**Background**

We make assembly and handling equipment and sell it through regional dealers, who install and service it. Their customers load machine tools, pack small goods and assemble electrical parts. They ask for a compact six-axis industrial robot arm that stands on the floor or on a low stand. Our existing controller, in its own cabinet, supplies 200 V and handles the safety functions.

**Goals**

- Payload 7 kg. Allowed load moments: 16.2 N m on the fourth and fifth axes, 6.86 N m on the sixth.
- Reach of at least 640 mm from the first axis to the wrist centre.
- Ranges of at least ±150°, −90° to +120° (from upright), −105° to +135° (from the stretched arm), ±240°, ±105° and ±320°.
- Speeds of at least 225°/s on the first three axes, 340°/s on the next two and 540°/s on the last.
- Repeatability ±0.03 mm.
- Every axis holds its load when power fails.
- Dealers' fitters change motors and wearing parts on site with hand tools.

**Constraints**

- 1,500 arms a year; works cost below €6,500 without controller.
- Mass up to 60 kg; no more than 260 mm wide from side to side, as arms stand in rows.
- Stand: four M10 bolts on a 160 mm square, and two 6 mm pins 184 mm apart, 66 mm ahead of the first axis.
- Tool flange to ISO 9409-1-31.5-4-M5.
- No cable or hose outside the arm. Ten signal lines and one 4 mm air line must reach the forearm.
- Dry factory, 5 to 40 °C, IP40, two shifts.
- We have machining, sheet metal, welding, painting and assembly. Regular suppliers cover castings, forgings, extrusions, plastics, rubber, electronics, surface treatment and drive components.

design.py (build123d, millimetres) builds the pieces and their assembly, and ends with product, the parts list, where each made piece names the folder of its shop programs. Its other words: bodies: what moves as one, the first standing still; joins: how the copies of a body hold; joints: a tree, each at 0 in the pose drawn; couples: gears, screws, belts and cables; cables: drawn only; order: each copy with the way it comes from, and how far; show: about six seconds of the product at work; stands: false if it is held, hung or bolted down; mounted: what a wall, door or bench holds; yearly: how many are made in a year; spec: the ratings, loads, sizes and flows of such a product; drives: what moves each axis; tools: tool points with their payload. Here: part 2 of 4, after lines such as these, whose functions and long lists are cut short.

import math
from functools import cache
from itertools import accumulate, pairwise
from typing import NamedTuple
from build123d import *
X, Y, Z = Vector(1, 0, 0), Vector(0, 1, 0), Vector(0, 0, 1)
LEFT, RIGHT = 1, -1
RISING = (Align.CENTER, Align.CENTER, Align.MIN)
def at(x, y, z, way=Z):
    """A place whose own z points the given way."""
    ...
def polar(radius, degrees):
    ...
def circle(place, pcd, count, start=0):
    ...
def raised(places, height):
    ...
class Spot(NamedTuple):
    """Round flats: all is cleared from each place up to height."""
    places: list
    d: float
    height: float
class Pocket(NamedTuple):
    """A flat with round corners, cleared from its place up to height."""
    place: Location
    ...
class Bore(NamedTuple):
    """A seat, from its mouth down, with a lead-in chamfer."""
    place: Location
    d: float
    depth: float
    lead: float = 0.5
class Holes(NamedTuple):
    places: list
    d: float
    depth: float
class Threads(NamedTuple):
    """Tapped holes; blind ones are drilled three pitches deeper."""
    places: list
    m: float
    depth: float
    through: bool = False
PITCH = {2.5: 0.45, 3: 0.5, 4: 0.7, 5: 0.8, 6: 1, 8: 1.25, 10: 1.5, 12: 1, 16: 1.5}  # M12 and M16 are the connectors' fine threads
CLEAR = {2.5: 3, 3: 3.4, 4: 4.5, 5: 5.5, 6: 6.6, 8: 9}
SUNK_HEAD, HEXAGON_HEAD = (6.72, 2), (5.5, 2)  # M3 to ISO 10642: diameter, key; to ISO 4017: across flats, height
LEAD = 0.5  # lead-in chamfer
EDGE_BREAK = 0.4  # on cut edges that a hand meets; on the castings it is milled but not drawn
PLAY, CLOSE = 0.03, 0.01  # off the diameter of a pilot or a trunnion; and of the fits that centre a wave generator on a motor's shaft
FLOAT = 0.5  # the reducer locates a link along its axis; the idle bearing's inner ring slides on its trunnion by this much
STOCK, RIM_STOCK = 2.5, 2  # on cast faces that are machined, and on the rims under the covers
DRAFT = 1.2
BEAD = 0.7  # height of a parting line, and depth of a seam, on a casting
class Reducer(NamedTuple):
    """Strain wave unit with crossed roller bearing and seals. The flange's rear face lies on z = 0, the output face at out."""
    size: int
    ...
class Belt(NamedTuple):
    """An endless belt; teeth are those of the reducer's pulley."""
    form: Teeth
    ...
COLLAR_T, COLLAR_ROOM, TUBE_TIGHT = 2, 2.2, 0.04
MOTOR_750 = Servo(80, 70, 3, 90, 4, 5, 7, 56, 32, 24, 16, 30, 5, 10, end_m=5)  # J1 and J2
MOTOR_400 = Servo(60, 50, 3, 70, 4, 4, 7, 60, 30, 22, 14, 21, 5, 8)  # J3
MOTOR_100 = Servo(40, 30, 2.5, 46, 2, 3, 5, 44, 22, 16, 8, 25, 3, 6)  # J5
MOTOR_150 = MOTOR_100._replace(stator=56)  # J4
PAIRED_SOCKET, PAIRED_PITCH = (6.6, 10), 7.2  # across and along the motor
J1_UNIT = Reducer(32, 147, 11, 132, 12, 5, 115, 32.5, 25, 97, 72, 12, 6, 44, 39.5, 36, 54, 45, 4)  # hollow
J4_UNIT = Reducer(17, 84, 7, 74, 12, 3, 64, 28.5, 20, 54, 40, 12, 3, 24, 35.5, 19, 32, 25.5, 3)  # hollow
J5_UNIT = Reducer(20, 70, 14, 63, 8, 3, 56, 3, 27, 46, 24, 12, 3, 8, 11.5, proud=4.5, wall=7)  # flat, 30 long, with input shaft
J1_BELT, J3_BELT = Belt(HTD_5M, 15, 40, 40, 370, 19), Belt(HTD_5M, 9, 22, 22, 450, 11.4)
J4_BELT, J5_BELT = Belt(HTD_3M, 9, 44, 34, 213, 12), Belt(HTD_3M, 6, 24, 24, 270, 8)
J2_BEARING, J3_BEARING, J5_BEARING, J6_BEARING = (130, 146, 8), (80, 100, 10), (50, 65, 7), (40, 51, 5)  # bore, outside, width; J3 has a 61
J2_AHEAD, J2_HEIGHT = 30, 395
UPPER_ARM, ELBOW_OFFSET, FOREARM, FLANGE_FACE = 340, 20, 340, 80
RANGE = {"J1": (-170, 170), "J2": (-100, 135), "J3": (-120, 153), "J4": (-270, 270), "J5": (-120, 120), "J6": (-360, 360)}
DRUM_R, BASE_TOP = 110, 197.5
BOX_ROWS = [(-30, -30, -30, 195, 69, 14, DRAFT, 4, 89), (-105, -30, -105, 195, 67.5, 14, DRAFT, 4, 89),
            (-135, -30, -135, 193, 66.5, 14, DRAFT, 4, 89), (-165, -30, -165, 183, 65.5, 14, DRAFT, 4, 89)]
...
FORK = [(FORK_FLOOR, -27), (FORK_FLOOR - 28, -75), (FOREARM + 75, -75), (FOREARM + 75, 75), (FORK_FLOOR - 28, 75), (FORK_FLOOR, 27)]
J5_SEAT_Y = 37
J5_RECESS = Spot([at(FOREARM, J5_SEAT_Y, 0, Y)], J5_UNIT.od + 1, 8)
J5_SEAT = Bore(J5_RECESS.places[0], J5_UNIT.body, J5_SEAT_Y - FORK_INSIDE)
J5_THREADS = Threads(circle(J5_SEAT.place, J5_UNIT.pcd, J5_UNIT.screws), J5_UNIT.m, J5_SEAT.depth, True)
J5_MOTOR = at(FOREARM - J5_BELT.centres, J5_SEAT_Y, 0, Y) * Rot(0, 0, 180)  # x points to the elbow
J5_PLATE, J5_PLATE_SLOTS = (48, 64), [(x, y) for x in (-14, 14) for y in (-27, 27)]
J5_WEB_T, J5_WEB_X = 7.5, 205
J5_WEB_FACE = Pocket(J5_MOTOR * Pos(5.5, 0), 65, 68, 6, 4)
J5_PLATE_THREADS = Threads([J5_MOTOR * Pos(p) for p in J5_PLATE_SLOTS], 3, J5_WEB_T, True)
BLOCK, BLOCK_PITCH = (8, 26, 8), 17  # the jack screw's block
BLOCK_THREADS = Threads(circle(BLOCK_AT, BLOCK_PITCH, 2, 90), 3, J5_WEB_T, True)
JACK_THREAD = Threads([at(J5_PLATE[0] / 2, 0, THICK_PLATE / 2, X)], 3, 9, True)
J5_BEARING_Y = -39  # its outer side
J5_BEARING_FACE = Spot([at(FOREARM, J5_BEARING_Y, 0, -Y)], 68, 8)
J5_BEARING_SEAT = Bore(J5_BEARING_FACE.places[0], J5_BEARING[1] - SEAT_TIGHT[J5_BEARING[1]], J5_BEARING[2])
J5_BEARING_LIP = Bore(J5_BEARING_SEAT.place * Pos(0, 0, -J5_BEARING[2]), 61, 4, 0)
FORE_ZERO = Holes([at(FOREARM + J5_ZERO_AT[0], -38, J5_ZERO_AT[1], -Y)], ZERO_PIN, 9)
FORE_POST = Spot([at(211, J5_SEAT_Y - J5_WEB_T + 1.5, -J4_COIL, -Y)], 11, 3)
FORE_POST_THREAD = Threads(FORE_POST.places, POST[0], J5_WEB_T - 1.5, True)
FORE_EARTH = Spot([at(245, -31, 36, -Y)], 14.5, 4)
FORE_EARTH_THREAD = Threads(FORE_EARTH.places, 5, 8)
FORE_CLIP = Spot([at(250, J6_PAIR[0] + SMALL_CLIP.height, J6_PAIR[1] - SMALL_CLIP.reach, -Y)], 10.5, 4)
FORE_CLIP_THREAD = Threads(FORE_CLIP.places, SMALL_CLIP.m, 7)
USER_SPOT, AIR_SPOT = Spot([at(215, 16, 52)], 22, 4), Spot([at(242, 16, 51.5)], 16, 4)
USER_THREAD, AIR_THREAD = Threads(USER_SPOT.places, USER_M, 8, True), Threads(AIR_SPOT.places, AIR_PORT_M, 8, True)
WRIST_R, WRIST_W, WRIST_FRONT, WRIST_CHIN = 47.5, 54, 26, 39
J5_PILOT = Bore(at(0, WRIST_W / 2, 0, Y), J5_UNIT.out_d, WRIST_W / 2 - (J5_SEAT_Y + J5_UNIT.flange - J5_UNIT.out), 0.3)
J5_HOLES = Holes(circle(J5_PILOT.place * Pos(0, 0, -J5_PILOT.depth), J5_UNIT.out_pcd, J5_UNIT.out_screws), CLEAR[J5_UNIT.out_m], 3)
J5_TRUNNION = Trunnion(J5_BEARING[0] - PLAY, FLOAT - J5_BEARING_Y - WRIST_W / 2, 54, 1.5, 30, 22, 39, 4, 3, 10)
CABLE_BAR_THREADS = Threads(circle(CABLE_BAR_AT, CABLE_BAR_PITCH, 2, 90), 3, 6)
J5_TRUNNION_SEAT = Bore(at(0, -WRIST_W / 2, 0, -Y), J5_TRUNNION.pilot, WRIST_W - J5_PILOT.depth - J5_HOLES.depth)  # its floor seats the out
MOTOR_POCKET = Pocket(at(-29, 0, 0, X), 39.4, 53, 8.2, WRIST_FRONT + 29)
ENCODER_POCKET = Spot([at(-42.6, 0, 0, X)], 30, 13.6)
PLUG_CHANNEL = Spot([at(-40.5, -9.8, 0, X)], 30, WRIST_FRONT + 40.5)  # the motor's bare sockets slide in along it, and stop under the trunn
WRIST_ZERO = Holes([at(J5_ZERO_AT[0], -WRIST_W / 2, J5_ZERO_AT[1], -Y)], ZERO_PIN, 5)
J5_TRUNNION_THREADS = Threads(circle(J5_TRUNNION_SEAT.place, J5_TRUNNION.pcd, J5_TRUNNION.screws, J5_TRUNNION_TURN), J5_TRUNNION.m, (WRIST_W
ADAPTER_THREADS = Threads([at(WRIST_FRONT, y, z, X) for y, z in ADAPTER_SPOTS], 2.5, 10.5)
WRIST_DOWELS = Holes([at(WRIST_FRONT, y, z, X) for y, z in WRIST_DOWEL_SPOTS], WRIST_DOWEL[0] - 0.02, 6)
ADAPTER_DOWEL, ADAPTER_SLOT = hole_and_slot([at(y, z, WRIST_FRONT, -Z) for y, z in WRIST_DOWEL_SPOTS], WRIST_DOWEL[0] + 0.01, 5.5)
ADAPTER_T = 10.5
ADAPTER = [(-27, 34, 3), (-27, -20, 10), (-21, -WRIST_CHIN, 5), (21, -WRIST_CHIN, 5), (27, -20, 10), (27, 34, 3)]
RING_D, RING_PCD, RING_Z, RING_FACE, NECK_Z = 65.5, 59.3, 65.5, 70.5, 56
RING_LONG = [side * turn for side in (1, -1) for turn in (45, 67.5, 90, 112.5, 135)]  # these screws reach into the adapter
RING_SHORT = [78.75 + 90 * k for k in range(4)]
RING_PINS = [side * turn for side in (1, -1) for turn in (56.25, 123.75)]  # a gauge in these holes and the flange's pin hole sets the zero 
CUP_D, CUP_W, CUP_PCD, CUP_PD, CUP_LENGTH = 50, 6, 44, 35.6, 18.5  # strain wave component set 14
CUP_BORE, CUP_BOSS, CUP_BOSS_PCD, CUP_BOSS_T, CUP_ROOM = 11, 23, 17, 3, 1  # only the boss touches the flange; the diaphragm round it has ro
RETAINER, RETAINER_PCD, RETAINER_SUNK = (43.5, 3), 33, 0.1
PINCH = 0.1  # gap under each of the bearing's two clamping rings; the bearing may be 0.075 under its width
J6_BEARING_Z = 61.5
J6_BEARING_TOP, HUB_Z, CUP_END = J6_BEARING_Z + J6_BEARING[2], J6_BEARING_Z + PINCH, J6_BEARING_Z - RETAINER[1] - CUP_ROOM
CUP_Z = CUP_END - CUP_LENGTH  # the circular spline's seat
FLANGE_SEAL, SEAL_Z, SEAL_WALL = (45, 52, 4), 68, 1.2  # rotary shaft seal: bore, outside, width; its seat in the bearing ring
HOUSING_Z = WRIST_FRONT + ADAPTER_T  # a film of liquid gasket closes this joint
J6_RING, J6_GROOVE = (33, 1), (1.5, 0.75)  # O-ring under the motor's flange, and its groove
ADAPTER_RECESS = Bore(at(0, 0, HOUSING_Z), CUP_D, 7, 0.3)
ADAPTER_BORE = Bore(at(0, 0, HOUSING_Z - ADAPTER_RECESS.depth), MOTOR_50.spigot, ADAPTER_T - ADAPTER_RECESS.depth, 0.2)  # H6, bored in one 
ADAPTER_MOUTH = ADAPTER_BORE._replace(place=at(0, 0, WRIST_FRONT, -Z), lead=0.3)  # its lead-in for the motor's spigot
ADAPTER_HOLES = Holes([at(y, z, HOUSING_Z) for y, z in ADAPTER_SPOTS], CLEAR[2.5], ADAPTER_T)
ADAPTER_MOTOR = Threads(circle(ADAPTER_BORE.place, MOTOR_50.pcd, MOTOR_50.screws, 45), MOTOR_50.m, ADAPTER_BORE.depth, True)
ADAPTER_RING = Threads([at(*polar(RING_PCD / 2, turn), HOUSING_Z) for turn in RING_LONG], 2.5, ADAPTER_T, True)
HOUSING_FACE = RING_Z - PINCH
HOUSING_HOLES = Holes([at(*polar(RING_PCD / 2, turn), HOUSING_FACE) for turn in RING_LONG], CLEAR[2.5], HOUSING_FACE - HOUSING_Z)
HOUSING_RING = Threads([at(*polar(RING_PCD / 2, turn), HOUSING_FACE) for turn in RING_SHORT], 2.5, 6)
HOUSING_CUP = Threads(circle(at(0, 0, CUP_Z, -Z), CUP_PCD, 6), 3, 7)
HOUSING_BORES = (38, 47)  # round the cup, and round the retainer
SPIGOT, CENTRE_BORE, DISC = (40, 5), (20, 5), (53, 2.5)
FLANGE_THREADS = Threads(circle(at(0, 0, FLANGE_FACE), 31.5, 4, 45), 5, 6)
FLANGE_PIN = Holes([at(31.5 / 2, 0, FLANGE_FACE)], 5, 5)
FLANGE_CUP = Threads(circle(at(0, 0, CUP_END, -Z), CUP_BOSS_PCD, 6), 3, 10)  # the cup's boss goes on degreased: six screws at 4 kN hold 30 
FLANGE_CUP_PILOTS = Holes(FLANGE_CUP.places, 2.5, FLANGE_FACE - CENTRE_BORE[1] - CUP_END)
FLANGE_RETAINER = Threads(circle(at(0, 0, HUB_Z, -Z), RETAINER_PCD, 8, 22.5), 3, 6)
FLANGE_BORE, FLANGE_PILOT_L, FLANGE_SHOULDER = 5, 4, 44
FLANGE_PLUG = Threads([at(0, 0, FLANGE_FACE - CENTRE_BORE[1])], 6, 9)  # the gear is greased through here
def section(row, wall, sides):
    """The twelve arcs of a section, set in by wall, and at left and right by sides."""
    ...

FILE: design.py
def even(rows, barrels, count):
    """Rows at even steps, on curves that never overshoot the given rows and meet a barrel along its tangent."""
    steps = [(math.dist(a[:2], b[:2]) + math.dist(a[2:4], b[2:4])) / 2 for a, b in pairwise(rows)]
    rates = [[(v - u) / h for u, v in zip(a, b)] for (a, b), h in zip(pairwise(rows), steps)]
    slopes = [rates[0], *([2 * p * q / (p + q) if p * q > 0 else 0 for p, q in zip(a, b)] for a, b in pairwise(rates)), rates[-1]]
    for end in barrels:
        normal = Vector(rows[end][3] - rows[end][1], rows[end][0] - rows[end][2]).normalized()
        ways = [normal * normal.dot(Vector(*slopes[end][k:k + 2])) for k in (0, 2)]
        slopes[end] = [ways[0].X, ways[0].Y, ways[1].X, ways[1].Y, 0, 0, 0, 0, 0]
    starts, out = [0, *accumulate(steps)], []
    for s in (starts[-1] * i / count for i in range(count + 1)):
        k = max(i for i in range(len(steps)) if starts[i] <= s)
        t, h = (s - starts[k]) / steps[k], steps[k]
        out.append([(1 + 2 * t) * (1 - t) ** 2 * a + t * (1 - t) ** 2 * h * p + t * t * (3 - 2 * t) * b + t * t * (t - 1) * h * q
                    for a, b, p, q in zip(rows[k], rows[k + 1], slopes[k], slopes[k + 1])])
    return out


def lofted(rows, wall, sides, barrels, count):
    """A smooth solid through the rows; barrels names the ends (0, -1) that close in half a turn about Y."""
    rows = even(rows, barrels, count)
    sections = [section(row, wall, sides) for row in rows]
    with BuildPart() as body:
        add(Solid.make_loft([Wire(arcs) for arcs in sections]))
        for end in barrels:
            arcs, inward = sections[end], sections[1 if end == 0 else -2]
            half = arcs[9:] + arcs[:3]
            middle = (arcs[0] @ 0 + arcs[6] @ 0) / 2
            outward = (arcs[0] @ 0 - middle).cross(middle - (inward[0] @ 0 + inward[6] @ 0) / 2).normalized()
            add(Solid.revolve(Face(Wire([*half, Edge.make_line(half[-1] @ 1, half[0] @ 0)])), 180, Axis(middle, Y * round(outward.Y))))
    return body.part


@cache
def skin(link, wall=0, sides=None):
    """The outer shape of a link, or of a fork's gap; with wall, the room inside it. sides: the wall at left and right, if it differs."""
    rows, barrels, count = {"box": (BOX_ROWS, (), 18), "shoulder": (SHOULDER_ROWS, (-1,), 40), "saddle": (SADDLE_ROWS, (), 18), "arm": (ARM_ROWS, (0, -1), 24),
                            "scoop": (SCOOP_ROWS, (), 24), "elbow": (ELBOW_ROWS, (0,), 18), "fore": (FORE_ROWS, (-1,), 18), "belt": (BELT_ROWS, (0, -1), 24),
                            "J5 cover": (J5_COVER_ROWS, (-1,), 30)}[link]
    return lofted(rows, wall, sides or wall, barrels, count)


def outline(corners, plane=Plane.XY):
    """A face from (x, y) or (x, y, corner radius)."""
    with BuildSketch(plane) as sketch:
        Polygon(*[c[:2] for c in corners], align=None)
        for x, y, radius in (c for c in corners if len(c) > 2):
            fillet(sketch.vertices().sort_by_distance((x, y, 0))[0], radius)
    return sketch.sketch


def drafted(corners, half, taper=DRAFT):
    """A side outline (x, z), drawn out to both sides from the parting with draft."""
    with BuildPart() as body:
        extrude(outline(corners, Plane.XZ), half, both=True, taper=taper)
    return body.part


def block(x, y, z):
    """A box between two values of each coordinate."""
    return Solid.make_box(abs(x[1] - x[0]), abs(y[1] - y[0]), abs(z[1] - z[0]), Plane((min(x), min(y), min(z))))


def rod(place, d, low, high):
    """A cylinder along the z of place."""
    return Solid.make_cylinder(d / 2, high - low, Plane(place * Pos(0, 0, low)))


def cone(place, d, low, high, taper):
    """The same, with d at low, narrowing upward."""
    return Solid.make_cone(d / 2, d / 2 - (high - low) * math.tan(math.radians(taper)), high - low, Plane(place * Pos(0, 0, low)))


def turned(profile):
    """A solid of revolution about z from (radius, z)."""
    with BuildPart() as body:
        revolve(outline(profile, Plane.XZ), Axis.Z)
    return body.part


def tool_of(feature):
    """The solids that a machined feature takes away."""
    if isinstance(feature, Spot):
        return [rod(p, feature.d, 0, feature.height) for p in feature.places]
    if isinstance(feature, Holes):
        return [rod(p, feature.d, -feature.depth, 0) for p in feature.places]
    if isinstance(feature, Bore):
        r, lead = feature.d / 2, feature.lead
        return [feature.place * turned([(0, 0), *([(r + lead, 0)] if lead else []), (r, -lead), (r, -feature.depth), (0, -feature.depth)])]
    if isinstance(feature, Pocket):
        with BuildPart() as room:
            with BuildSketch(Plane(feature.place)):
                if 2 * feature.radius < feature.width:
                    RectangleRounded(feature.length, feature.width, feature.radius)
                else:
                    SlotOverall(feature.length, feature.width)
            extrude(amount=feature.height)
        return [room.part]
    r, depth, pitch = feature.m / 2, feature.depth, PITCH[feature.m]
    pilot = [] if feature.through else [(r - pitch / 2, -depth), (r - pitch / 2, -depth - 3 * pitch)]
    hole = turned([(0, 0), (r, 0), (r, -depth), *pilot, (0, -depth - 3 * pitch * bool(pilot))])
    return [p * hole for p in feature.places]


def cut(*features):
    """Takes machined features out of the part that is being built."""
    for feature in features:
        add(tool_of(feature), mode=Mode.SUBTRACT)


# ================================================================ covers
def under_rim(cover, lift=0):
    """All that lies on the link's side of a cover's joint."""
    with BuildPart() as body:
        with BuildSketch(Plane.YZ):
            rim = [(y, z + lift) for y, z in cover.rim]
            with BuildLine():
                Polyline(*rim, (rim[-1][0], -150), (rim[0][0], -150), close=True)
            make_face()
        extrude(amount=500, both=True)
    return cover.frame * body.part


def over_plan(cover, inset, taper=0):
    """The column over a cover's outline."""
    low = min(z for _, z in cover.rim) - 8
    with BuildPart() as body:
        with BuildSketch(Plane.XY.offset(low)):
            add(outline(cover.plan or [(-99, -99), (99, -99), (99, 99), (-99, 99)]))
            if inset:
                offset(amount=-inset, kind=Kind.INTERSECTION)
        extrude(amount=70, dir=Z, taper=taper)
    return cover.frame * body.part


def cover_zone(cover, stock=0):
    """What a link gives up to its cover: as milled, or with stock as cast."""
    return over_plan(cover, stock, -DRAFT * bool(stock)) - under_rim(cover, stock)


def cover_sill(cover):
    return over_plan(cover, -SILL) - over_plan(cover, SILL) - under_rim(cover, -SILL) - cover_zone(cover, RIM_STOCK)


def cover_lugs(cover):
    return [rod(p, COVER_LUG, -14, 12) & under_rim(cover, RIM_STOCK) for p in cover.places]


def cover_mouth(link, cover, wall, lip=3.5):
    """Opens the wall under a flat joint, so that its lip is no feather edge."""
    with BuildPart() as mouth:
        with BuildSketch(Plane(cover.frame).offset(cover.rim[0][1] - lip)) as face:
            add(outline(cover.plan))
        extrude(face.sketch & skin(link, wall), 2 * lip, dir=Plane(cover.frame).z_dir)
    return mouth.part


def cover_hollow(link, cover):
    """The room under a cover's skin, up to its end wall."""
    inside, column = skin(link, COVER_WALL), over_plan(cover, SIDE_SEAM + COVER_WALL, 0.7)
    with BuildPart() as room:
        add(inside)
        add(column, mode=Mode.INTERSECT)
        if cover.plan:
            floor = room.faces().sort_by(Axis(cover.frame))[0]
            fillet([edge for edge in new_edges(inside, column, combined=room.part) if floor.distance_to(edge @ 0.5) > 0.1], COVER_FILLET)
    return room.part


def cover_faces(link, cover):
    """What shapes a cover: its outer body, all that the core takes from it, and the wells and holes of its screws."""
    outer = skin(link) & over_plan(cover, SIDE_SEAM, 0.7)
    bosses = [cone(p, COVER_BOSS, 0, 30, -0.7) for p in cover.places]
    r, well = CLEAR[COVER_M] / 2, COVER_WELL / 2
    pin = turned([(0, 0), (r, 0), (r, COVER_WALL), (well, COVER_WALL), (well + 0.5, 35), (0, 35)])
    return outer, (under_rim(cover) + cover_hollow(link, cover)) - bosses, [p * pin for p in cover.places]


def shell_cover(link, cover):
    outer, core, pins = cover_faces(link, cover)
    with BuildPart() as part:
        add(outer)
        add(core, mode=Mode.SUBTRACT)
        add(pins, mode=Mode.SUBTRACT)
    return part.part


def make_shoulder_cover():
    return shell_cover("shoulder", SHOULDER_COVER)


def make_cheek_cover():
    return shell_cover("shoulder", CHEEK_COVER)


def make_belt_cover():
    return shell_cover("belt", BELT_COVER)


def make_harness_cover():
    return shell_cover("arm", HARNESS_COVER)


def make_elbow_cover():
    return shell_cover("elbow", ELBOW_COVER)


def make_left_forearm_cover():
    return shell_cover("J5 cover", FORE_COVERS[LEFT])


def make_right_forearm_cover():
    return shell_cover("fore", FORE_COVERS[RIGHT])


# ================================================================ castings: the outer body, the room that the core leaves, and the machining
def bead(gap, way, x, z):
    """The parting line on the floor of a fork's gap, between two x and two z: what the floor gains when it is moved that way."""
    return block(x, (-BEAD, BEAD), z) - Pos(way * BEAD) * skin(gap)


def base_cone(wall, low, high):
    radius = lambda z: BASE_LOW_R + (DRUM_R - BASE_LOW_R) * z / BASE_TOP - wall
    return Solid.make_cone(radius(low), radius(high), high - low, Plane.XY.offset(low))


def base_outer():
    half = FOOT / 2
    with BuildPart() as body:
        add(drafted([(-half, -9), (half, -9), (half, FOOT_T), (-half, FOOT_T)], half))
        with BuildSketch(Plane.XY.offset(-9)):
            RectangleRounded(FOOT, FOOT + 0.2, FOOT_R)
        extrude(amount=50, mode=Mode.INTERSECT)
        for x in (-1, 1):  # seats for the four bolts
            for y in (-1, 1):
                pad = outline([(x * PAD_CORNER[0], PAD_T), (x * 120, PAD_T), (x * 120, 50), (x * PAD_CORNER[0], 50)], Plane.XZ.offset(-y * PAD_CORNER[1]))
                extrude(pad, 40, dir=y * Y, taper=-DRAFT, mode=Mode.SUBTRACT)
        add(base_cone(0, -8, BASE_TOP + 8))
        add(skin("box"))
        add(rod(STOP_AT, 26, -8, 8))
        for side in (LEFT, RIGHT):  # a seam runs up each side of the drum
            seam = outline([(0, side * (BASE_LOW_R - BEAD)), (-2 * BEAD, side * (BASE_LOW_R + BEAD)), (2 * BEAD, side * (BASE_LOW_R + BEAD))])
            rise = Vector(0, side * (DRUM_R - BASE_LOW_R), BASE_TOP)
            add(Solid.extrude(seam.face().moved(Pos(rise * (FOOT_T / BASE_TOP))), rise), mode=Mode.SUBTRACT)
    return body.part


def base_room():
    with BuildPart() as room:
        add(base_cone(BASE_WALL, 0, BASE_TOP))
        add(skin("box", BOX_WALL))
        add(block((BASE_BACK + FRAME_T, 120), (-120, 120), (FLOOR_T, BASE_TOP - DECK_T)), mode=Mode.INTERSECT)
        for place in J1_PLATE_THREADS.places + BASE_CLIP.places:  # lugs for the motor's plate and the clip
            x, y, z = place.position
            add([rod(place, 14, -20, 2), block((x - 6, x + 6), (y, math.copysign(110, y)), (z + 2, z + 18))], mode=Mode.SUBTRACT)
        add([Rot(0, 0, turn) * drafted(BASE_RIB, 5, 2) for turn in BASE_RIB_TURNS], mode=Mode.SUBTRACT)
        add([drafted(HATCH, HATCH_W / 2), drafted(WINDOW, WINDOW_W / 2)])
        add([rod(p, 11, -13, 0) for p in PANEL_THREADS.places + BOTTOM_THREADS.places], mode=Mode.SUBTRACT)
        add(rod(STOP_AT, 24, -STOP_THREAD.depth, 0), mode=Mode.SUBTRACT)
        add(rod(J1_AT, J1_UNIT.body - 2 * STOCK, -DECK_T - 1, 28))
    return room.part


def make_base():
    with BuildPart() as part:
        add(base_outer())
        add(block((BASE_BACK, 130), (-130, 130), (0, BASE_TOP)), mode=Mode.INTERSECT)
        add(base_room(), mode=Mode.SUBTRACT)
        cut(J1_SEAT, J1_THREADS, STOP_THREAD)
        cut(HATCH_RECESS, BOTTOM_THREADS, FOOT_HOLES, FOOT_DOWELS, J1_PLATE_SPOTS, J1_PLATE_THREADS)
        cut(BASE_CLIP, BASE_CLIP_THREAD, PANEL_THREADS)
    return part.part


def j2_axis(side):
    return at(J2_AHEAD, 0, J2_HEIGHT, side * Y)


def shoulder_gap(wall=0):
    """The room between the cheeks."""
    (r0, y0), (r1, y1) = CHEEK_PAD
    pad = turned([(0, y0 + wall), (r0, y0 + wall), (r1, y1 + wall), (r1, 120), (0, 120)])
    return skin("saddle", -wall) - [j2_axis(side) * pad for side in (LEFT, RIGHT)]


@cache
def shoulder_room():
    """Inside the drum and both cheeks."""
    with BuildPart() as room:
        add([skin("shoulder", SHOULDER_WALL), *(cover_mouth("shoulder", cover, SHOULDER_WALL) for cover in (SHOULDER_COVER, CHEEK_COVER))])
        add(shoulder_gap(SADDLE_WALL), mode=Mode.SUBTRACT)
        add(block((-130, 130), (-130, 130), TABLE_Z), mode=Mode.SUBTRACT)
        add([block((x * 78, x * 125), (-74, -36), (TABLE_Z[0] + 1, 270)) for x in (-1, 1)], mode=Mode.SUBTRACT)  # lugs for the cheek's screws
        add([block((-26, 26), (y * 92, y * 120), (TABLE_Z[0] - 8, TABLE_Z[1] + 11)) for y in (-1, 1)], mode=Mode.SUBTRACT)  # behind the oval plates
        add(rod(at(0, 0, J1_FACE), 106, -4, 4), mode=Mode.SUBTRACT)
        add([rod(j2_axis(LEFT), 2 * J2_CUP_R, 60, J2_CUP_Y), rod(J2_HEADS.places[0], 84, -4, 2)], mode=Mode.SUBTRACT)  # cup over the J2 reducer
        add(rod(j2_axis(LEFT), 148, 60, 73), mode=Mode.SUBTRACT)
        add([cover_sill(SHOULDER_COVER), cover_sill(CHEEK_COVER)], mode=Mode.SUBTRACT)
        add(cover_lugs(SHOULDER_COVER) + cover_lugs(CHEEK_COVER) + [rod(CHEEK_CLIP.places[0], 12, -14, 2)], mode=Mode.SUBTRACT)
        add(rod(at(0, 0, J1_FACE), J1_TUBE.d - 2 * STOCK, -10, 20))
        add(rod(at(0, 0, 255), SADDLE_OPENING.d - 2 * STOCK, 0, 24))
        add([rod(spot.places[0], 18, -21 if side == RIGHT else -15, 0) for side, spot in EYE_SPOTS.items()], mode=Mode.SUBTRACT)
        add(rod(j2_axis(RIGHT), J2_TRUNNION_BORE.d - 2 * STOCK, 40, CHEEK_INSIDE + SADDLE_WALL + STOCK))
    return room.part


def shoulder_outer(stock=0):
    with BuildPart() as body:
        add(skin("shoulder"))
        add(cover_zone(SHOULDER_COVER, stock), mode=Mode.SUBTRACT)
        add(drafted(LUG, LUG_W / 2, 4))  # meets the stop screw on the base
    return body.part


def shoulder_saddle():
    """The gap, with the cored recess for the J2 reducer, the buffer's boss, and a parting line from the cap to the lug."""
    line = bead("saddle", Z, (SADDLE_CAP[0] / 2 - 4, DRUM_R + 4), (225, 285))
    return shoulder_gap() - line - rod(BUFFER_AT, BUFFER_BOSS, -6, STOCK) + rod(j2_axis(LEFT), J2_NOSE_ROOM.d - 2 * STOCK, 50, J2_FACE - 2 - STOCK)


def make_shoulder():
    with BuildPart() as part:
        add(shoulder_outer())
        add(block((-140, 140), (SPLIT_Y, 130), (SKIRT_Z, 500)), mode=Mode.INTERSECT)
        add(shoulder_saddle(), mode=Mode.SUBTRACT)
        add(shoulder_room(), mode=Mode.SUBTRACT)
        cut(J1_BOSS_FACE, J1_PILOT, J1_COLLAR_ROOM, J1_TUBE_SEAT, J1_HOLES)
        cut(SADDLE_CAP_SEAT, SADDLE_OPENING, J1_HEADS, SHOULDER_EARTH, EYE_SPOTS[LEFT], EYE_THREADS[LEFT])
        cut(J2_HEAD_ROOM, J2_NOSE_ROOM, J2_PILOT, CHEEK_THREADS, SHOULDER_DOWELS, BUFFER_SEAT, BUFFER_THREAD)
        cut(J2_HEADS, J2_HOLES, SHOULDER_COVER.spots, SHOULDER_COVER.threads, OVAL_POCKETS[LEFT], OVAL_THREADS[LEFT])
    return part.part


def cheek_outer(stock=0):
    return skin("shoulder") - cover_zone(CHEEK_COVER, stock)


def make_cheek():
    """The idle cheek is screwed on last, so that its trunnion finds the bearing without strain."""
    r, tip, root = J2_TRUNNION_D / 2, -J2_BEARING_Y - J2_BEARING[2], FLOAT - J2_BEARING_Y
    with BuildPart() as part:
        add(cheek_outer())
        add(block((-140, 140), (-130, SPLIT_Y), (SKIRT_Z, 500)), mode=Mode.INTERSECT)
        add(shoulder_gap(), mode=Mode.SUBTRACT)
        add(j2_axis(RIGHT) * turned([(0, tip), (r - LEAD, tip), (r, tip + LEAD), (r, root), (J2_TRUNNION_SHOULDER / 2, root),
                                     (J2_TRUNNION_SHOULDER / 2, CHEEK_INSIDE + 1), (0, CHEEK_INSIDE + 1)]))
        add(shoulder_room(), mode=Mode.SUBTRACT)
        cut(J2_TRUNNION_BORE, CHEEK_DOWEL, CHEEK_SLOT, CHEEK_ZERO, EYE_SPOTS[RIGHT], EYE_THREADS[RIGHT])
        cut(CHEEK_WELLS, CHEEK_HOLES, CHEEK_BLANK_WELL, CHEEK_BLANK)
        cut(CHEEK_COVER.spots, CHEEK_COVER.threads, CHEEK_CLIP, CHEEK_CLIP_THREAD, OVAL_POCKETS[RIGHT], OVAL_THREADS[RIGHT])
    return part.part


def arm_outer(stock=0):
    line = at(0, 0, 0, Y) * turned([(0, -2 * BEAD), (HUB_R - BEAD, -2 * BEAD), (HUB_R + BEAD, 0), (HUB_R - BEAD, 2 * BEAD), (0, 2 * BEAD)])  # parting line round the hub
    return skin("arm") + line - cover_zone(BELT_COVER, stock) - cover_zone(HARNESS_COVER, stock)


def leg_reliefs(wall=0):
    """The room in which the forearm rolls at the two ends of J3's range."""
    r, start = LEG_RELIEF[0] + wall, LEG_RELIEF[1] - 0.4 * wall
    room = turned([(0, start - 20), (r - 20, start - 20), (r, start), (r, start + 70), (r - 30, start + 100), (0, start + 100)])
    return [Pos(0, 0, UPPER_ARM) * Rot(0, end - 90, 0) * at(0, 0, ELBOW_OFFSET, X) * room for end in RANGE["J3"]]


def arm_lug(cover, place):
    """A lug for a cover's screw, with its web to the front or the rear wall."""
    with BuildPart() as lug:
        with BuildSketch(Plane(place).offset(-ARM_LUG_DEPTH)):
            Circle(ARM_LUG / 2)
            with Locations((math.copysign(ARM_LUG / 2, place.position.X), 0)):
                Rectangle(ARM_LUG, ARM_LUG_WEB)
        extrude(amount=2 * ARM_LUG_DEPTH)
        add(under_rim(cover, RIM_STOCK), mode=Mode.INTERSECT)
    return lug.part

def arm_room():
    hub, top = (lambda side: at(0, 0, 0, side * Y)), (lambda side: at(0, 0, UPPER_ARM, side * Y))
    with BuildPart() as room:
        add(skin("arm", ARM_WALL, ARM_SIDE_WALL))
        for side, cover in ((LEFT, BELT_COVER), (RIGHT, HARNESS_COVER)):
            add(block(ARM_MOUTH[0], [side * y for y in ARM_MOUTH[1]], ARM_MOUTH[2]) & over_plan(cover, SILL))
            add(cover_sill(cover), mode=Mode.SUBTRACT)
        add(skin("scoop", -SCOOP_WALL), mode=Mode.SUBTRACT)
        add(leg_reliefs(RELIEF_WALL), mode=Mode.SUBTRACT)
        add([rod(hub(LEFT), 156, HUB_RING_Y, 62), rod(hub(RIGHT), 156, -J2_BEARING_LIP.place.position.Y - J2_BEARING_LIP.depth, 62)], mode=Mode.SUBTRACT)  # rings for the J2 reducer and bearing
        add([rod(top(LEFT), 107, 56, J3_SEAT_Y + STOCK), rod(top(RIGHT), 114, 56, 2 - J3_BEARING_Y)], mode=Mode.SUBTRACT)  # and for those of J3
        add(block(*J3_FEED_RIB), mode=Mode.SUBTRACT)
        add([rod(p, J3_PLATE_POST, -24, 2) for p in J3_PLATE_THREADS.places], mode=Mode.SUBTRACT)
        add([arm_lug(cover, p) for cover, places in ((BELT_COVER, BELT_COVER.places), (HARNESS_COVER, HARNESS_COVER.places[:-1])) for p in places], mode=Mode.SUBTRACT)
        add(rod(HARNESS_COVER.places[-1], ARM_LUG, -48, 12) & under_rim(HARNESS_COVER, RIM_STOCK), mode=Mode.SUBTRACT)  # this one stands on the scoop
        add(rod(ARM_BLANK.places[0], ARM_BLANK_BOSS, -13, 6), mode=Mode.SUBTRACT)
        add([rod(p, 12, -14, 2) for p in ARM_CLIP.places + ARM_EARTH.places], mode=Mode.SUBTRACT)
        add([rod(hub(LEFT), J2_SEAT.d - 2 * STOCK, 0, 55), rod(hub(LEFT), J2_RECESS.d - 2 * STOCK, J2_SEAT_Y + STOCK, 62)])
        add(rod(hub(RIGHT), J2_BEARING_LIP.d - STOCK, 30, 62))
    return room.part


def arm_gap():
    """The scoop between the legs, with its parting line, the hollows for the forearm and the cored holes of J3."""
    with BuildPart() as gap:
        add(skin("scoop"))
        add(leg_reliefs())
        add(bead("scoop", X + Z, (-20, 60), (80, 235)), mode=Mode.SUBTRACT)
        add([rod(at(0, 0, UPPER_ARM, Y), J3_SEAT.d - 2 * STOCK, 0, J3_SEAT_Y + STOCK), rod(at(0, 0, UPPER_ARM, -Y), J3_BEARING_LIP.d - STOCK, 0, 2 - J3_BEARING_Y)])
    return gap.part


def make_upper_arm():
    with BuildPart() as part:
        add([arm_outer(), block(*ARM_GATE)])
        add(arm_gap(), mode=Mode.SUBTRACT)
        add(arm_room(), mode=Mode.SUBTRACT)
        cut(J2_RECESS, J2_SEAT, J2_THREADS, J3_RECESS, J3_SEAT, J3_THREADS, J3_PLATE_SPOTS, J3_PLATE_THREADS, BELT_COVER.spots, BELT_COVER.threads)
        cut(J2_BEARING_FACE, J2_BEARING_SEAT, J2_BEARING_LIP, J3_BEARING_FACE, J3_BEARING_SEAT, J3_BEARING_LIP)
        cut(HARNESS_COVER.spots, HARNESS_COVER.threads, ARM_CLIP, ARM_CLIP_THREAD, ARM_EARTH, ARM_EARTH_THREAD, ARM_BLANK_WELL, ARM_BLANK, *ARM_ZEROS)
    return part.part


def beyond_sweep(wall=0):
    """What is taken off the corners on both sides of J4, along the forearm's axis."""
    r = SWEEP_R - wall
    return at(0, 0, 0, X) * turned([(r + 25, ELBOW_FRONT - 50), (r, ELBOW_FRONT), (r, 150), (r + 4, FORE_COVER_X - 4), (r + 25, FORE_COVER_X - 4)])


def elbow_outer():
    return skin("elbow") - cone(at(0, 0, 0, Y), J3_NOSE_ROOM.d - 2 * STOCK - 2, J3_FACE + 2 + STOCK, 60, -3) - Pos(0, 0, ELBOW_OFFSET) * beyond_sweep()


def elbow_room():
    with BuildPart() as room:
        add(skin("elbow", ELBOW_WALL))
        add(Pos(0, 0, ELBOW_OFFSET) * beyond_sweep(ELBOW_WALL), mode=Mode.SUBTRACT)
        add(block((ELBOW_BULKHEAD, 130), (-70, 70), (-90, 90)), mode=Mode.SUBTRACT)
        add([rod(at(0, 0, 0, Y), 98, J3_FACE - 4, 60), rod(J3_HEADS.places[0], 56, -4, 2)], mode=Mode.SUBTRACT)  # cup round the J3 reducer
        add(rod(J3_TRUNNION_SEAT.place, 80, -J3_TRUNNION_SEAT.depth, 0), mode=Mode.SUBTRACT)
        with BuildPart(mode=Mode.SUBTRACT):  # the rib and the lug for the motor's plate, on both sides of the belt
            (x, y, z), edge = J4_PLATE_SPOTS.places[0].position, J4_RIB_FACE.place.position.Y + J4_RIB_FACE.radius - 1
            add([block((x - 2, x + J4_RIB_T), (-52, edge), J4_RIB_Z), rod(J4_PLATE_SPOTS.places[0], 11, -J4_RIB_T, 2), block((x + 1.5, x + J4_RIB_T), (y - 4, y + 4), (-60, z))])
            with BuildSketch(Plane(J4_DRIVE)):
                make_face(wrapped(J4_BELT.pitch_r + J4_BELT_ROOM, J4_BELT.driver.pitch_r + J4_BELT_ROOM, J4_BELT.centres))
            extrude(amount=J4_BELT.pulley_w, both=True, mode=Mode.SUBTRACT)
        x, y, z = ELBOW_CLIP.places[0].position
        add([rod(ELBOW_CLIP.places[0], 11, -16, 2), block((x + 1.5, x + 12), (y, -50), (z - 4, z + 4))], mode=Mode.SUBTRACT)  # lug for the clip
        for place in JUNCTION_LUG.places + ELBOW_EARTH.places:  # lugs for the socket and the earth lead hang from the roof
            x, y, z = place.position
            add([rod(place, 10, -14, 2), block((x + 1.5, x + 12), (y - 4, y + 4), (z, 70))], mode=Mode.SUBTRACT)
        add(cover_lugs(ELBOW_COVER), mode=Mode.SUBTRACT)
        add(rod(J4_AT, J4_SEAT.d - 2 * STOCK, -12, 32))
        add(cone(at(0, 0, 0, -Y), J3_TRUNNION.pilot - STOCK, 35, 72, 3))
    return room.part


def make_elbow():
    with BuildPart() as part:
        add(elbow_outer())
        add(block((ELBOW_BACK, ELBOW_FRONT), (-70, 70), (-90, 90)), mode=Mode.INTERSECT)
        add(elbow_room(), mode=Mode.SUBTRACT)
        cut(J3_NOSE_ROOM, J3_PILOT, J3_HOLES, J3_DATUM, J3_TRUNNION_FACE, J3_TRUNNION_SEAT, J3_TRUNNION_THREADS, J3_HEADS, ELBOW_ZERO)
        cut(ELBOW_CLIP, ELBOW_CLIP_THREAD, ELBOW_EARTH, ELBOW_EARTH_THREAD, JUNCTION_LUG, JUNCTION_THREAD, ELBOW_BLANK_SEAT, ELBOW_BLANK, ELBOW_MARK)
        cut(J4_RECESS, J4_SEAT, J4_THREADS, J4_RIB_FACE, J4_PLATE_SPOTS, J4_PLATE_THREADS, ELBOW_COVER.spots, ELBOW_COVER.threads)
    return part.part


def fork_gap(wall=0):
    """The room between the forearm's legs; it widens where the flange's ring swings past."""
    radius, half = FORK_RELIEF
    with BuildPart() as gap:
        add(drafted([(x - wall, z) for x, z in FORK], half + wall))
        for side in (LEFT, RIGHT):
            add(cone(at(FOREARM, 0, 0, side * Y), 2 * (radius - wall) - 2, FORK_INSIDE + (wall and 8), 50, -6), mode=Mode.SUBTRACT)
    return gap.part


def fore_outer(stock=0):
    return skin("fore") - beyond_sweep() - [cover_zone(cover, stock) for cover in FORE_COVERS.values()]


def fore_room():
    with BuildPart() as room:
        add(skin("fore", FORE_WALL))
        add(beyond_sweep(FORE_WALL), mode=Mode.SUBTRACT)
        add(block((90, FORE_BULKHEAD), (-70, 70), (-90, 90)), mode=Mode.SUBTRACT)
        add(fork_gap(FORE_WALL), mode=Mode.SUBTRACT)
        add([rod(J5_BEARING_SEAT.place, 75, -8, 2), rod(J5_SEAT.place, J5_UNIT.od, -6, 2)], mode=Mode.SUBTRACT)
        with BuildPart(mode=Mode.SUBTRACT):  # the web that carries the J5 motor
            add(block((J5_WEB_X, FORK_FLOOR - 2), (J5_SEAT_Y - J5_WEB_T, J5_SEAT_Y + 2), (-70, 70)))
            add(tool_of(Pocket(J5_MOTOR * Pos(2.5, 0, -12), 51, 44, 4, 20)), mode=Mode.SUBTRACT)
        add([rod(p, d, -8, 0) for p, d in ((USER_SPOT.places[0], 24), (AIR_SPOT.places[0], 18))], mode=Mode.SUBTRACT)
        for place, d in ((FORE_CLIP.places[0], 9), (FORE_EARTH.places[0], 11)):  # lugs for the clip and the earth lead
            x, y, z = place.position
            add([rod(place, d, -13, 1.5), block((x - 4, x + 4), (y + 1, y + 11), (z, math.copysign(51, z)))], mode=Mode.SUBTRACT)
        for cover in FORE_COVERS.values():
            add([cover_sill(cover), *cover_lugs(cover)], mode=Mode.SUBTRACT)
    return room.part


def fore_gap():
    """The fork's gap, with the cored holes of J5."""
    return fork_gap() + [rod(at(FOREARM, 0, 0, Y), J5_SEAT.d - 2 * STOCK, 0, J5_SEAT_Y + 2), rod(at(FOREARM, 0, 0, -Y), J5_BEARING_LIP.d - STOCK, 0, 2 - J5_BEARING_Y)]


def make_forearm():
    with BuildPart() as part:
        add(fore_outer())
        add(block((FORE_BACK, 420), (-70, 70), (-90, 90)), mode=Mode.INTERSECT)
        add(fore_gap(), mode=Mode.SUBTRACT)
        add(fore_room(), mode=Mode.SUBTRACT)
        cut(J4_HEAD_ROOM, J4_NOSE_ROOM, J4_PILOT, J4_HOLES, J4_COLLAR_ROOM, J4_TUBE_SEAT, J4_HEADS, FORE_MARK)
        cut(J5_RECESS, J5_SEAT, J5_THREADS, J5_WEB_FACE, J5_PLATE_THREADS, BLOCK_THREADS, J5_BEARING_FACE, J5_BEARING_SEAT, J5_BEARING_LIP)
        cut(USER_SPOT, USER_THREAD, AIR_SPOT, AIR_THREAD)
        cut(FORE_CLIP, FORE_CLIP_THREAD, FORE_POST, FORE_POST_THREAD, FORE_EARTH, FORE_EARTH_THREAD, FORE_ZERO)
        for cover in FORE_COVERS.values():
            cut(cover.spots, cover.threads)
    return part.part


# ================================================================ turned, milled and laser-cut pieces
def ring(profile):
    """The same as turned, added to the part that is being built."""
    add(turned(profile))


def grooves(belt):
    """Turns of a pulley's grooves."""
    return [Rot(0, 0, 90 + 360 * (k + 0.5) / belt.teeth) for k in range(belt.teeth)]


def groove_arcs(belt):
    """The groove on +x, clockwise round the pulley: tip radius, root and tip radius, each as (start, end, centre). Flared flanks join them."""
    form = belt.form
    out, aside = (Vector(*polar(1, form.flare + turn)) for turn in (0, 90))
    root, reach = Vector(belt.tip_r - form.depth + form.groove / 2, 0), belt.tip_r - form.tip
    beside = aside.dot(root) + form.groove / 2 + form.tip
    centre = aside * beside + out * math.sqrt(reach ** 2 - beside ** 2)
    upper = [centre * (belt.tip_r / reach), centre - aside * form.tip, centre, root + aside * (form.groove / 2)]
    lower = [Vector(p.X, -p.Y) for p in upper]
    return [tuple(upper[:3]), (upper[3], lower[3], root), (lower[1], lower[0], lower[2])]


def groove_face(belt):
    (start, upper, _), (into_root, out_of_root, _), (lower, end, _) = groove_arcs(belt)
    with BuildSketch() as sketch:
        with BuildLine():
            RadiusArc(start, upper, belt.form.tip)
            Line(upper, into_root)
            ThreePointArc(into_root, (belt.tip_r - belt.form.depth, 0), out_of_root)
            Line(out_of_root, lower)
            RadiusArc(lower, end, belt.form.tip)
            Polyline(end, end * 1.05, start * 1.05, start)
        make_face()
    return sketch.sketch


def cut_grooves(belt):
    """Takes the grooves out of the pulley that is being built."""
    face = groove_face(belt)
    with BuildSketch() as sketch:
        add([turn * face for turn in grooves(belt)])
    extrude(sketch.sketch, belt.pulley_w, both=True, mode=Mode.SUBTRACT)


class HollowPulley(NamedTuple):
    """Sits on a hollow reducer's input. The belt runs on z = 0; the input's face lies at seat, the screws' heads at web."""
    belt: Belt
    unit: Reducer
    seat: float
    web: float

    @property
    def hub_r(self):
        return round(self.belt.tip_r - self.belt.form.depth - 0.2, 1)

    @property
    def holes(self):
        return Holes(circle(at(0, 0, self.web, -Z), self.unit.in_pcd, 6), CLEAR[self.unit.in_m], self.seat - self.web)


J1_PULLEY, J4_PULLEY = HollowPulley(J1_BELT, J1_UNIT, 7, -6.5), HollowPulley(J4_BELT, J4_UNIT, 6, -6)
PULLEY_PILOT = 5


def pulley_blank(pulley):
    """The turned outline of a hollow pulley, as (radius, z)."""
    belt, bore, pilot, hub = pulley.belt, pulley.unit.bore / 2, pulley.unit.in_d / 2, pulley.hub_r
    low, high, face = -belt.pulley_w / 2, pulley.seat + PULLEY_PILOT, belt.width / 2 + 1
    recess = [(pilot, pulley.web), (pilot, low)] if pulley.web > low else []
    return [(bore, pulley.web), *recess, (hub, low), (hub, -face), (belt.tip_r, -face), (belt.tip_r, face), (hub, face), (hub, high),
            (pilot + LEAD, high), (pilot, high - LEAD), (pilot, pulley.seat), (bore, pulley.seat)]


def hollow_pulley(pulley):
    with BuildPart() as part:
        ring(pulley_blank(pulley))
        cut_grooves(pulley.belt)
        cut(pulley.holes)
    return part.part


def make_j1_pulley():
    return hollow_pulley(J1_PULLEY)


def make_j4_pulley():
    return hollow_pulley(J4_PULLEY)


def tube_outline(tube):
    r, bore, fit, collar, low, top = tube.d / 2, tube.bore / 2, (tube.d + TUBE_TIGHT) / 2, tube.collar / 2, -tube.length, tube.nose
    return [(bore + LEAD, top), (bore, top - LEAD), (bore, low + LEAD), (bore + LEAD, low), (r - 0.3, low), (r, low + 1), (r, 0), (collar, 0), (collar, COLLAR_T),
            (fit, COLLAR_T), (fit, top - 1.5), (fit - 0.4, top)]


def make_j1_cable_tube():
    return turned(tube_outline(J1_TUBE))


def make_j4_cable_tube():
    return turned(tube_outline(J4_TUBE))


def j2_adapter_outline():
    (d, t, _), pilot, groove, spigot = J2_ADAPTER, (J2_RING[0] - PLAY) / 2, J2_RING[0] / 2 + J2_GROOVE[0], MOTOR_750.spigot / 2
    top, recess, step = t + J2_ADAPTER_PILOT, MOTOR_750.spigot_l + 0.5, spigot + J2_GROOVE[0]
    return [(J2_ADAPTER_BORE / 2, recess), (spigot, recess), (spigot, J2_GROOVE[1]), (step, J2_GROOVE[1]), (step, 0), (d / 2 - LEAD, 0), (d / 2, LEAD), (d / 2, t),
            (groove, t), (groove, t - J2_GROOVE[1]), (pilot, t - J2_GROOVE[1]), (pilot, top - LEAD), (pilot - LEAD, top), (J2_ADAPTER_BORE / 2, top)]


def make_j2_adapter():
    """Centres the motor on the reducer, and closes the grease in."""
    with BuildPart() as part:
        ring(j2_adapter_outline())
        Box(J2_ADAPTER[0] + 2, J2_ADAPTER_FLATS, 3 * J2_ADAPTER[1], mode=Mode.INTERSECT)
        cut(J2_ADAPTER_HOLES, J2_ADAPTER_THREADS, J2_POST_THREAD)
    return part.part


TRUNNION_PILOT_L = 3


def trunnion_outline(pin):
    bore, pilot, r, top = pin.bore / 2, (pin.pilot - PLAY) / 2, pin.d / 2, pin.length + pin.head_t
    return [(bore, LEAD - TRUNNION_PILOT_L), (bore + LEAD, -TRUNNION_PILOT_L), (pilot - LEAD, -TRUNNION_PILOT_L), (pilot, LEAD - TRUNNION_PILOT_L), (pilot, 0),
            (r - LEAD, 0), (r, LEAD), (r, pin.length), (pin.head_d / 2, pin.length), (pin.head_d / 2, top), (bore + 2, top), (bore, top - 2)]


def trunnion_wells(pin):
    """The screws' heads lie below the face that the harness passes."""
    return Spot(circle(at(0, 0, pin.grip), pin.pcd, pin.screws), 2 * pin.m, pin.length + pin.head_t - pin.grip)


def trunnion_holes(pin):
    return Holes(trunnion_wells(pin).places, CLEAR[pin.m], pin.grip)


def trunnion(pin, *threads):
    with BuildPart() as part:
        ring(trunnion_outline(pin))
        cut(trunnion_wells(pin), trunnion_holes(pin), *threads)
    return part.part


def make_j3_trunnion():
    return trunnion(J3_TRUNNION)


def make_j5_trunnion():
    return trunnion(J5_TRUNNION, CABLE_BAR_THREADS)


def plate(face, thickness, holes=(), slots=(), drilled=()):
    """A laser-cut plate; holes are (x, y, diameter), slots (x, y, width, turn)."""
    with BuildPart() as part:
        with BuildSketch():
            add(face)
            for x, y, d in holes:
                with Locations((x, y)):
                    Circle(d / 2, mode=Mode.SUBTRACT)
            for x, y, width, turn in slots:
                with Locations((x, y)):
                    SlotCenterToCenter(SLOT_TRAVEL, width, rotation=turn, mode=Mode.SUBTRACT)
        extrude(amount=thickness)
        cut(*drilled)
    return part.part


def rounded(length, width, radius):
    return outline([(i * length / 2, j * width / 2, radius) for i, j in ((-1, -1), (1, -1), (1, 1), (-1, 1))])


def motor_threads(motor, thickness, turn=0):
    return Threads([Rot(0, 0, turn) * Pos(0, 0, thickness) * p for p in motor.holes], motor.m, thickness, True)


def motor_plate(face, thickness, motor, slots, m, pull=0, turn=0, threads=()):
    """The motor slides on its slots along pull, to tighten the belt."""
    return plate(face, thickness, [(0, 0, motor.spigot + 0.3)], [(x, y, CLEAR[m] + 0.2, pull) for x, y in slots], [motor_threads(motor, thickness, turn), *threads])


def make_j1_motor_plate():
    return motor_plate(rounded(*J1_PLATE, 6), THICK_PLATE, MOTOR_750, J1_PLATE_SLOTS, J1_PLATE_THREADS.m)


def make_j3_motor_plate():
    return motor_plate(outline([(*p, 6) for p in J3_PLATE]), THICK_PLATE, MOTOR_400, J3_PLATE_SLOTS, J3_PLATE_THREADS.m, turn=J3_MOTOR_TURN)


J4_PLATE = [(-29, 35), (-29, -4), (-18, -21), (29, -21), (29, -9.5), (22, -2.5), (22, 21), (-13, 21), (-13, 35)]
J4_MOTOR_TURN = 90


def make_j4_motor_plate():
    return motor_plate(outline([(*p, 3) for p in J4_PLATE]), COOLING_PLATE, MOTOR_150, J4_PLATE_SLOTS, J4_PLATE_THREADS.m, J4_TURN, J4_MOTOR_TURN)


def make_j5_motor_plate():
    return motor_plate(rounded(*J5_PLATE, 3), THICK_PLATE, MOTOR_100, J5_PLATE_SLOTS, J5_PLATE_THREADS.m, threads=[JACK_THREAD])


BLOCK_HOLES = Holes(circle(at(0, 0, BLOCK[2]), BLOCK_PITCH, 2, 90), CLEAR[3], BLOCK[2])
JACK_HOLE = Holes([at(BLOCK[0] / 2, 0, THICK_PLATE / 2, X)], 3.2, BLOCK[0])


def make_jack_block():
    """Its screw draws the J5 motor's plate toward the elbow."""
    with BuildPart() as part:
        Box(*BLOCK, align=RISING)
        cut(BLOCK_HOLES, JACK_HOLE)
    return part.part


def make_bottom_plate():
    middle = HATCH_RECESS.place.position.X
    screws = [(p.position.X - middle, p.position.Y, CLEAR[4]) for p in BOTTOM_THREADS.places]
    return plate(rounded(HATCH_RECESS.length - 1, HATCH_RECESS.width - 1, HATCH_RECESS.radius), BOTTOM_T, screws)


def make_connector_panel():
    holes = [(*p, CLEAR[4]) for p in PANEL_SPOTS + MAIN_SPOTS + AIR_SPOTS]
    holes += [(*AIR_AT, AIR_CUTOUT), (*USER_AT, USER_M + 0.2), (*BUTTON_AT, BUTTON_M + 0.2), (*EARTH_AT, CLEAR[5])]
    openings = [Pos(MAIN_AT) * rounded(*MAIN_CUTOUT, 2), ON_LID * rounded(*LID_OPENING, 3)]
    return plate(rounded(*PANEL_SIZE, PANEL_R) - openings, PANEL_T, holes, drilled=[LID_POST_HOLES])


def make_battery_lid():
    return plate(rounded(*LID, LID_R), PANEL_T, [(*p, CLEAR[3]) for p in LID_SPOTS], drilled=[POST_HOLES])


def make_oval_plate():
    with BuildSketch() as face:
        SlotOverall(*OVAL)
    return plate(face.sketch, OVAL_T, [(i * OVAL_PITCH / 2, 0, CLEAR[4]) for i in (-1, 1)])


def make_battery_board():
    return plate(rounded(*BOARD, BOARD_R), BOARD_T, [(*p, 3.2) for p in BOARD_SPOTS] + [(*p, CELL_PEG_D) for p in CELL_PEGS])


WRIST_EDGE = 1.5


def wrist_outline():
    """The wrist's side view, as (x, z): round behind, flat in front."""
    top = math.sqrt(WRIST_R ** 2 - WRIST_FRONT ** 2)
    with BuildSketch() as sketch:
        with BuildLine():
            ThreePointArc((WRIST_FRONT, top), (-WRIST_R, 0), (WRIST_FRONT, -top))
            Line((WRIST_FRONT, -top), (WRIST_FRONT, top))
        make_face()
    return sketch.sketch

def make_wrist_body():
    with BuildPart() as part:
        with BuildSketch(Plane.XZ):
            add(wrist_outline())
        extrude(amount=WRIST_W / 2, both=True)
        chamfer([edge for side in part.faces().filter_by(Axis.Y) for edge in side.edges() if edge.center().X < WRIST_FRONT - 0.1], WRIST_EDGE)
        cut(J5_PILOT, J5_HOLES, J5_TRUNNION_SEAT, J5_TRUNNION_THREADS, WRIST_ZERO)
        cut(MOTOR_POCKET, ENCODER_POCKET, PLUG_CHANNEL, ADAPTER_THREADS, WRIST_DOWELS)
    return part.part


def make_j6_adapter():
    """Carries the J6 motor behind and the gear housing in front, and closes the wrist."""
    with BuildPart() as part:
        with BuildSketch(Plane.XY.offset(WRIST_FRONT)):
            add(outline(ADAPTER))
        extrude(amount=ADAPTER_T, dir=Z)
        chamfer(part.faces().filter_by(Axis.Z).edges(), EDGE_BREAK)
        add(tube(J6_RING[0] + 2 * J6_GROOVE[0], J6_RING[0], WRIST_FRONT, WRIST_FRONT + J6_GROOVE[1]), mode=Mode.SUBTRACT)
        cut(ADAPTER_RECESS, ADAPTER_BORE, ADAPTER_MOUTH, ADAPTER_HOLES, ADAPTER_MOTOR, ADAPTER_RING, ADAPTER_DOWEL, ADAPTER_SLOT)
    return part.part


def housing_outline():
    r, cup, room, seat = RING_D / 2, HOUSING_BORES[0] / 2, HOUSING_BORES[1] / 2, J6_BEARING[1] / 2
    return [(CUP_D / 2 + 0.3, HOUSING_Z), (r, HOUSING_Z), (r, HOUSING_FACE), (seat + 0.3, HOUSING_FACE), (seat, HOUSING_FACE - 0.3), (seat, J6_BEARING_Z), (room, J6_BEARING_Z),
            (room, CUP_END), (cup, CUP_END), (cup, CUP_Z), (CUP_D / 2, CUP_Z), (CUP_D / 2, HOUSING_Z + 0.3)]


def make_j6_housing():
    with BuildPart() as part:
        ring(housing_outline())
        for side in (LEFT, RIGHT):  # flats that pass between the forearm's legs
            add(block((side * WRIST_W / 2, side * RING_D), (-RING_D, RING_D), (HOUSING_Z, NECK_Z)), mode=Mode.SUBTRACT)
        cut(HOUSING_HOLES, HOUSING_RING, HOUSING_CUP)
    return part.part


RING_HOLES, RING_PIN_HOLES = (Holes([at(*polar(RING_PCD / 2, turn), RING_FACE) for turn in turns], d, RING_FACE - RING_Z)
                              for turns, d in ((RING_LONG + RING_SHORT, CLEAR[2.5]), (RING_PINS, 2)))


def bearing_ring_outline():
    r, pilot, lip, seat, top = RING_D / 2, (J6_BEARING[1] + PLAY) / 2, HOUSING_BORES[1] / 2, FLANGE_SEAL[1] / 2, SEAL_Z + FLANGE_SEAL[2]
    collar = seat + SEAL_WALL
    return [(pilot + 0.2, RING_Z), (r - EDGE_BREAK, RING_Z), (r, RING_Z + EDGE_BREAK), (r, RING_FACE - EDGE_BREAK), (r - EDGE_BREAK, RING_FACE),
            (collar, RING_FACE), (collar, top - EDGE_BREAK), (collar - EDGE_BREAK, top), (seat + 0.3, top), (seat, top - 0.5), (seat, SEAL_Z),
            (lip, SEAL_Z), (lip, J6_BEARING_TOP), (pilot, J6_BEARING_TOP), (pilot, RING_Z + 0.2)]


def make_bearing_ring():
    """Centres on the outer ring of the flange's bearing, clamps it, and carries the seal."""
    with BuildPart() as part:
        ring(bearing_ring_outline())
        cut(RING_HOLES, RING_PIN_HOLES)
    return part.part


RETAINER_HOLES = Holes(raised(FLANGE_RETAINER.places, RETAINER[1] + PINCH), CLEAR[3], RETAINER[1])
COUNTERSINK = SUNK_HEAD[0] + 2 * RETAINER_SUNK


def retainer_outline():
    r, bore, back = RETAINER[0] / 2, CUP_BOSS / 2 + 0.05, J6_BEARING_Z - RETAINER[1]
    return [(bore, back), (r, back), (r, J6_BEARING_Z - 0.2), (r - 0.2, J6_BEARING_Z), (bore + 0.3, J6_BEARING_Z), (bore, J6_BEARING_Z - 0.3)]


def make_retainer():
    """Clamps the bearing's inner ring to the flange, with its own screws close to the race."""
    with BuildPart() as part:
        ring(retainer_outline())
        with Locations(RETAINER_HOLES.places):
            CounterSinkHole(RETAINER_HOLES.d / 2, COUNTERSINK / 2, counter_sink_angle=90)
    return part.part


def flange_outline():
    hole, pilot, boss, hub, shoulder, neck, disc, spigot, bore = (
        d / 2 for d in (FLANGE_BORE, CUP_BORE - PLAY, CUP_BOSS, J6_BEARING[0], FLANGE_SHOULDER, FLANGE_SEAL[0], DISC[0], SPIGOT[0], CENTRE_BORE[0]))
    back, step, floor = CUP_END - FLANGE_PILOT_L, FLANGE_FACE - SPIGOT[1], FLANGE_FACE - CENTRE_BORE[1]
    return [(hole, back), (pilot - LEAD, back), (pilot, back + LEAD), (pilot, CUP_END), (boss - LEAD, CUP_END), (boss, CUP_END + LEAD), (boss, HUB_Z),
            (hub - LEAD, HUB_Z), (hub, HUB_Z + LEAD), (hub, J6_BEARING_TOP), (shoulder, J6_BEARING_TOP), (neck, SEAL_Z),
            (neck, step - DISC[1]), (disc - EDGE_BREAK, step - DISC[1]), (disc, step - DISC[1] + EDGE_BREAK), (disc, step - LEAD), (disc - LEAD, step),
            (spigot, step), (spigot, FLANGE_FACE - LEAD), (spigot - LEAD, FLANGE_FACE), (bore + LEAD, FLANGE_FACE), (bore, FLANGE_FACE - LEAD), (bore, floor), (hole, floor)]


def make_tool_flange():
    with BuildPart() as part:
        ring(flange_outline())
        cut(FLANGE_THREADS, FLANGE_PIN, FLANGE_CUP, FLANGE_CUP_PILOTS, FLANGE_RETAINER, FLANGE_PLUG)
        cut(*(Bore(place, FLANGE_PIN.d, 1, EDGE_BREAK) for place in FLANGE_THREADS.places + FLANGE_PIN.places))  # countersunk mouths
    return part.part


# ================================================================ bought units
def tube(outside, bore, low, high):
    return turned([(bore / 2, low), (outside / 2, low), (outside / 2, high), (bore / 2, high)])


def key_of(shaft, key, low, high, play=0):
    """A parallel key on the +x side of a shaft, or with play its keyway."""
    return block((shaft / 2 - key * 0.6, shaft / 2 + key * 0.4 + 4 * play), (-key / 2 - play, key / 2 + play), (low, high))


def plug_box(motor, kind):
    """The room that a motor's power or encoder plug takes, as ranges of x, y and z."""
    half, side = motor.square / 8, motor.square / 2
    if motor.paired:
        (wide, long), y = PAIRED_SOCKET, PAIRED_PITCH / 2 * (1 if kind == "power" else -1)
        return (side, side + motor.plug), (y - wide / 2, y + wide / 2), (-motor.paired - long / 2, long / 2 - motor.paired)
    if kind == "power":
        return (side - 1, side + motor.plug), (-half, half), (-motor.stator, 2 * half - motor.stator)
    r, middle = motor.square * 3 // 4 / 2, -motor.stator - motor.brake - motor.encoder / 2
    return (r - 2, r + motor.plug), (-half, half), (middle - half, middle + half)


@cache
def make_stator(motor):
    with BuildPart() as part:
        with BuildSketch():
            RectangleRounded(motor.square, motor.square, motor.square / 10)
            with Locations(motor.holes):
                Circle(CLEAR[motor.m] / 2, mode=Mode.SUBTRACT)
        extrude(amount=-motor.flange)
        with BuildSketch():
            RegularPolygon(motor.square / 2, 8, major_radius=False, rotation=22.5)
        extrude(amount=-motor.stator)
        add([rod(Pos(), motor.spigot - CLOSE, 0, motor.spigot_l), block(*plug_box(motor, "power"))])
        add([rod(Pos(), motor.shaft + 0.06, -motor.stator, motor.spigot_l), rod(Pos(), motor.square / 2 + 1, 5.5 - motor.stator, -motor.flange - 3.5)], mode=Mode.SUBTRACT)
    return part.part


@cache
def make_rotor(motor):
    """Keyed shaft, magnets, the brake's disc and the encoder's."""
    brake, encoder = -motor.stator - motor.brake / 2, -motor.stator - motor.brake - motor.encoder / 2
    with BuildPart() as part:
        add([rod(Pos(), motor.shaft, encoder, motor.shaft_l), rod(Pos(), motor.square / 2, 6 - motor.stator, -motor.flange - 4)])
        add([rod(Pos(), motor.square * 0.6, brake - 1.5, brake + 1.5), rod(Pos(), motor.square / 2, encoder - 1, encoder)])
        add(key_of(motor.shaft, motor.key, motor.shaft_l / 2, motor.shaft_l))
        if motor.end_m:
            cut(motor.end)
    return part.part


@cache
def make_brake(motor):
    middle = -motor.stator - motor.brake / 2
    with BuildPart() as part:
        add(tube(motor.square * 4 // 5, motor.shaft + 1, -motor.stator - motor.brake, -motor.stator))
        add(rod(Pos(), motor.square * 0.6 + 1, middle - 1.7, middle + 1.7), mode=Mode.SUBTRACT)
    return part.part


@cache
def make_encoder(motor):
    top, d = -motor.stator - motor.brake, motor.square * 3 // 4
    with BuildPart() as part:
        add(rod(Pos(), d, top - motor.encoder, top))
        chamfer(part.edges().sort_by(Axis.Z)[0], 1)
        x, y, z = plug_box(motor, "encoder")
        add(block(x, y, z))
        if motor.paired:  # a duct leads along the motor to the socket
            back, outside = top - motor.encoder / 2, x[1] - 1
            add([block((x[0], outside), y, (back, z[0])), block((d / 2 - 4, outside), y, (back, back + 5))])
        add(rod(Pos(), d - 5, top - motor.encoder + 2.5, top), mode=Mode.SUBTRACT)
    return part.part
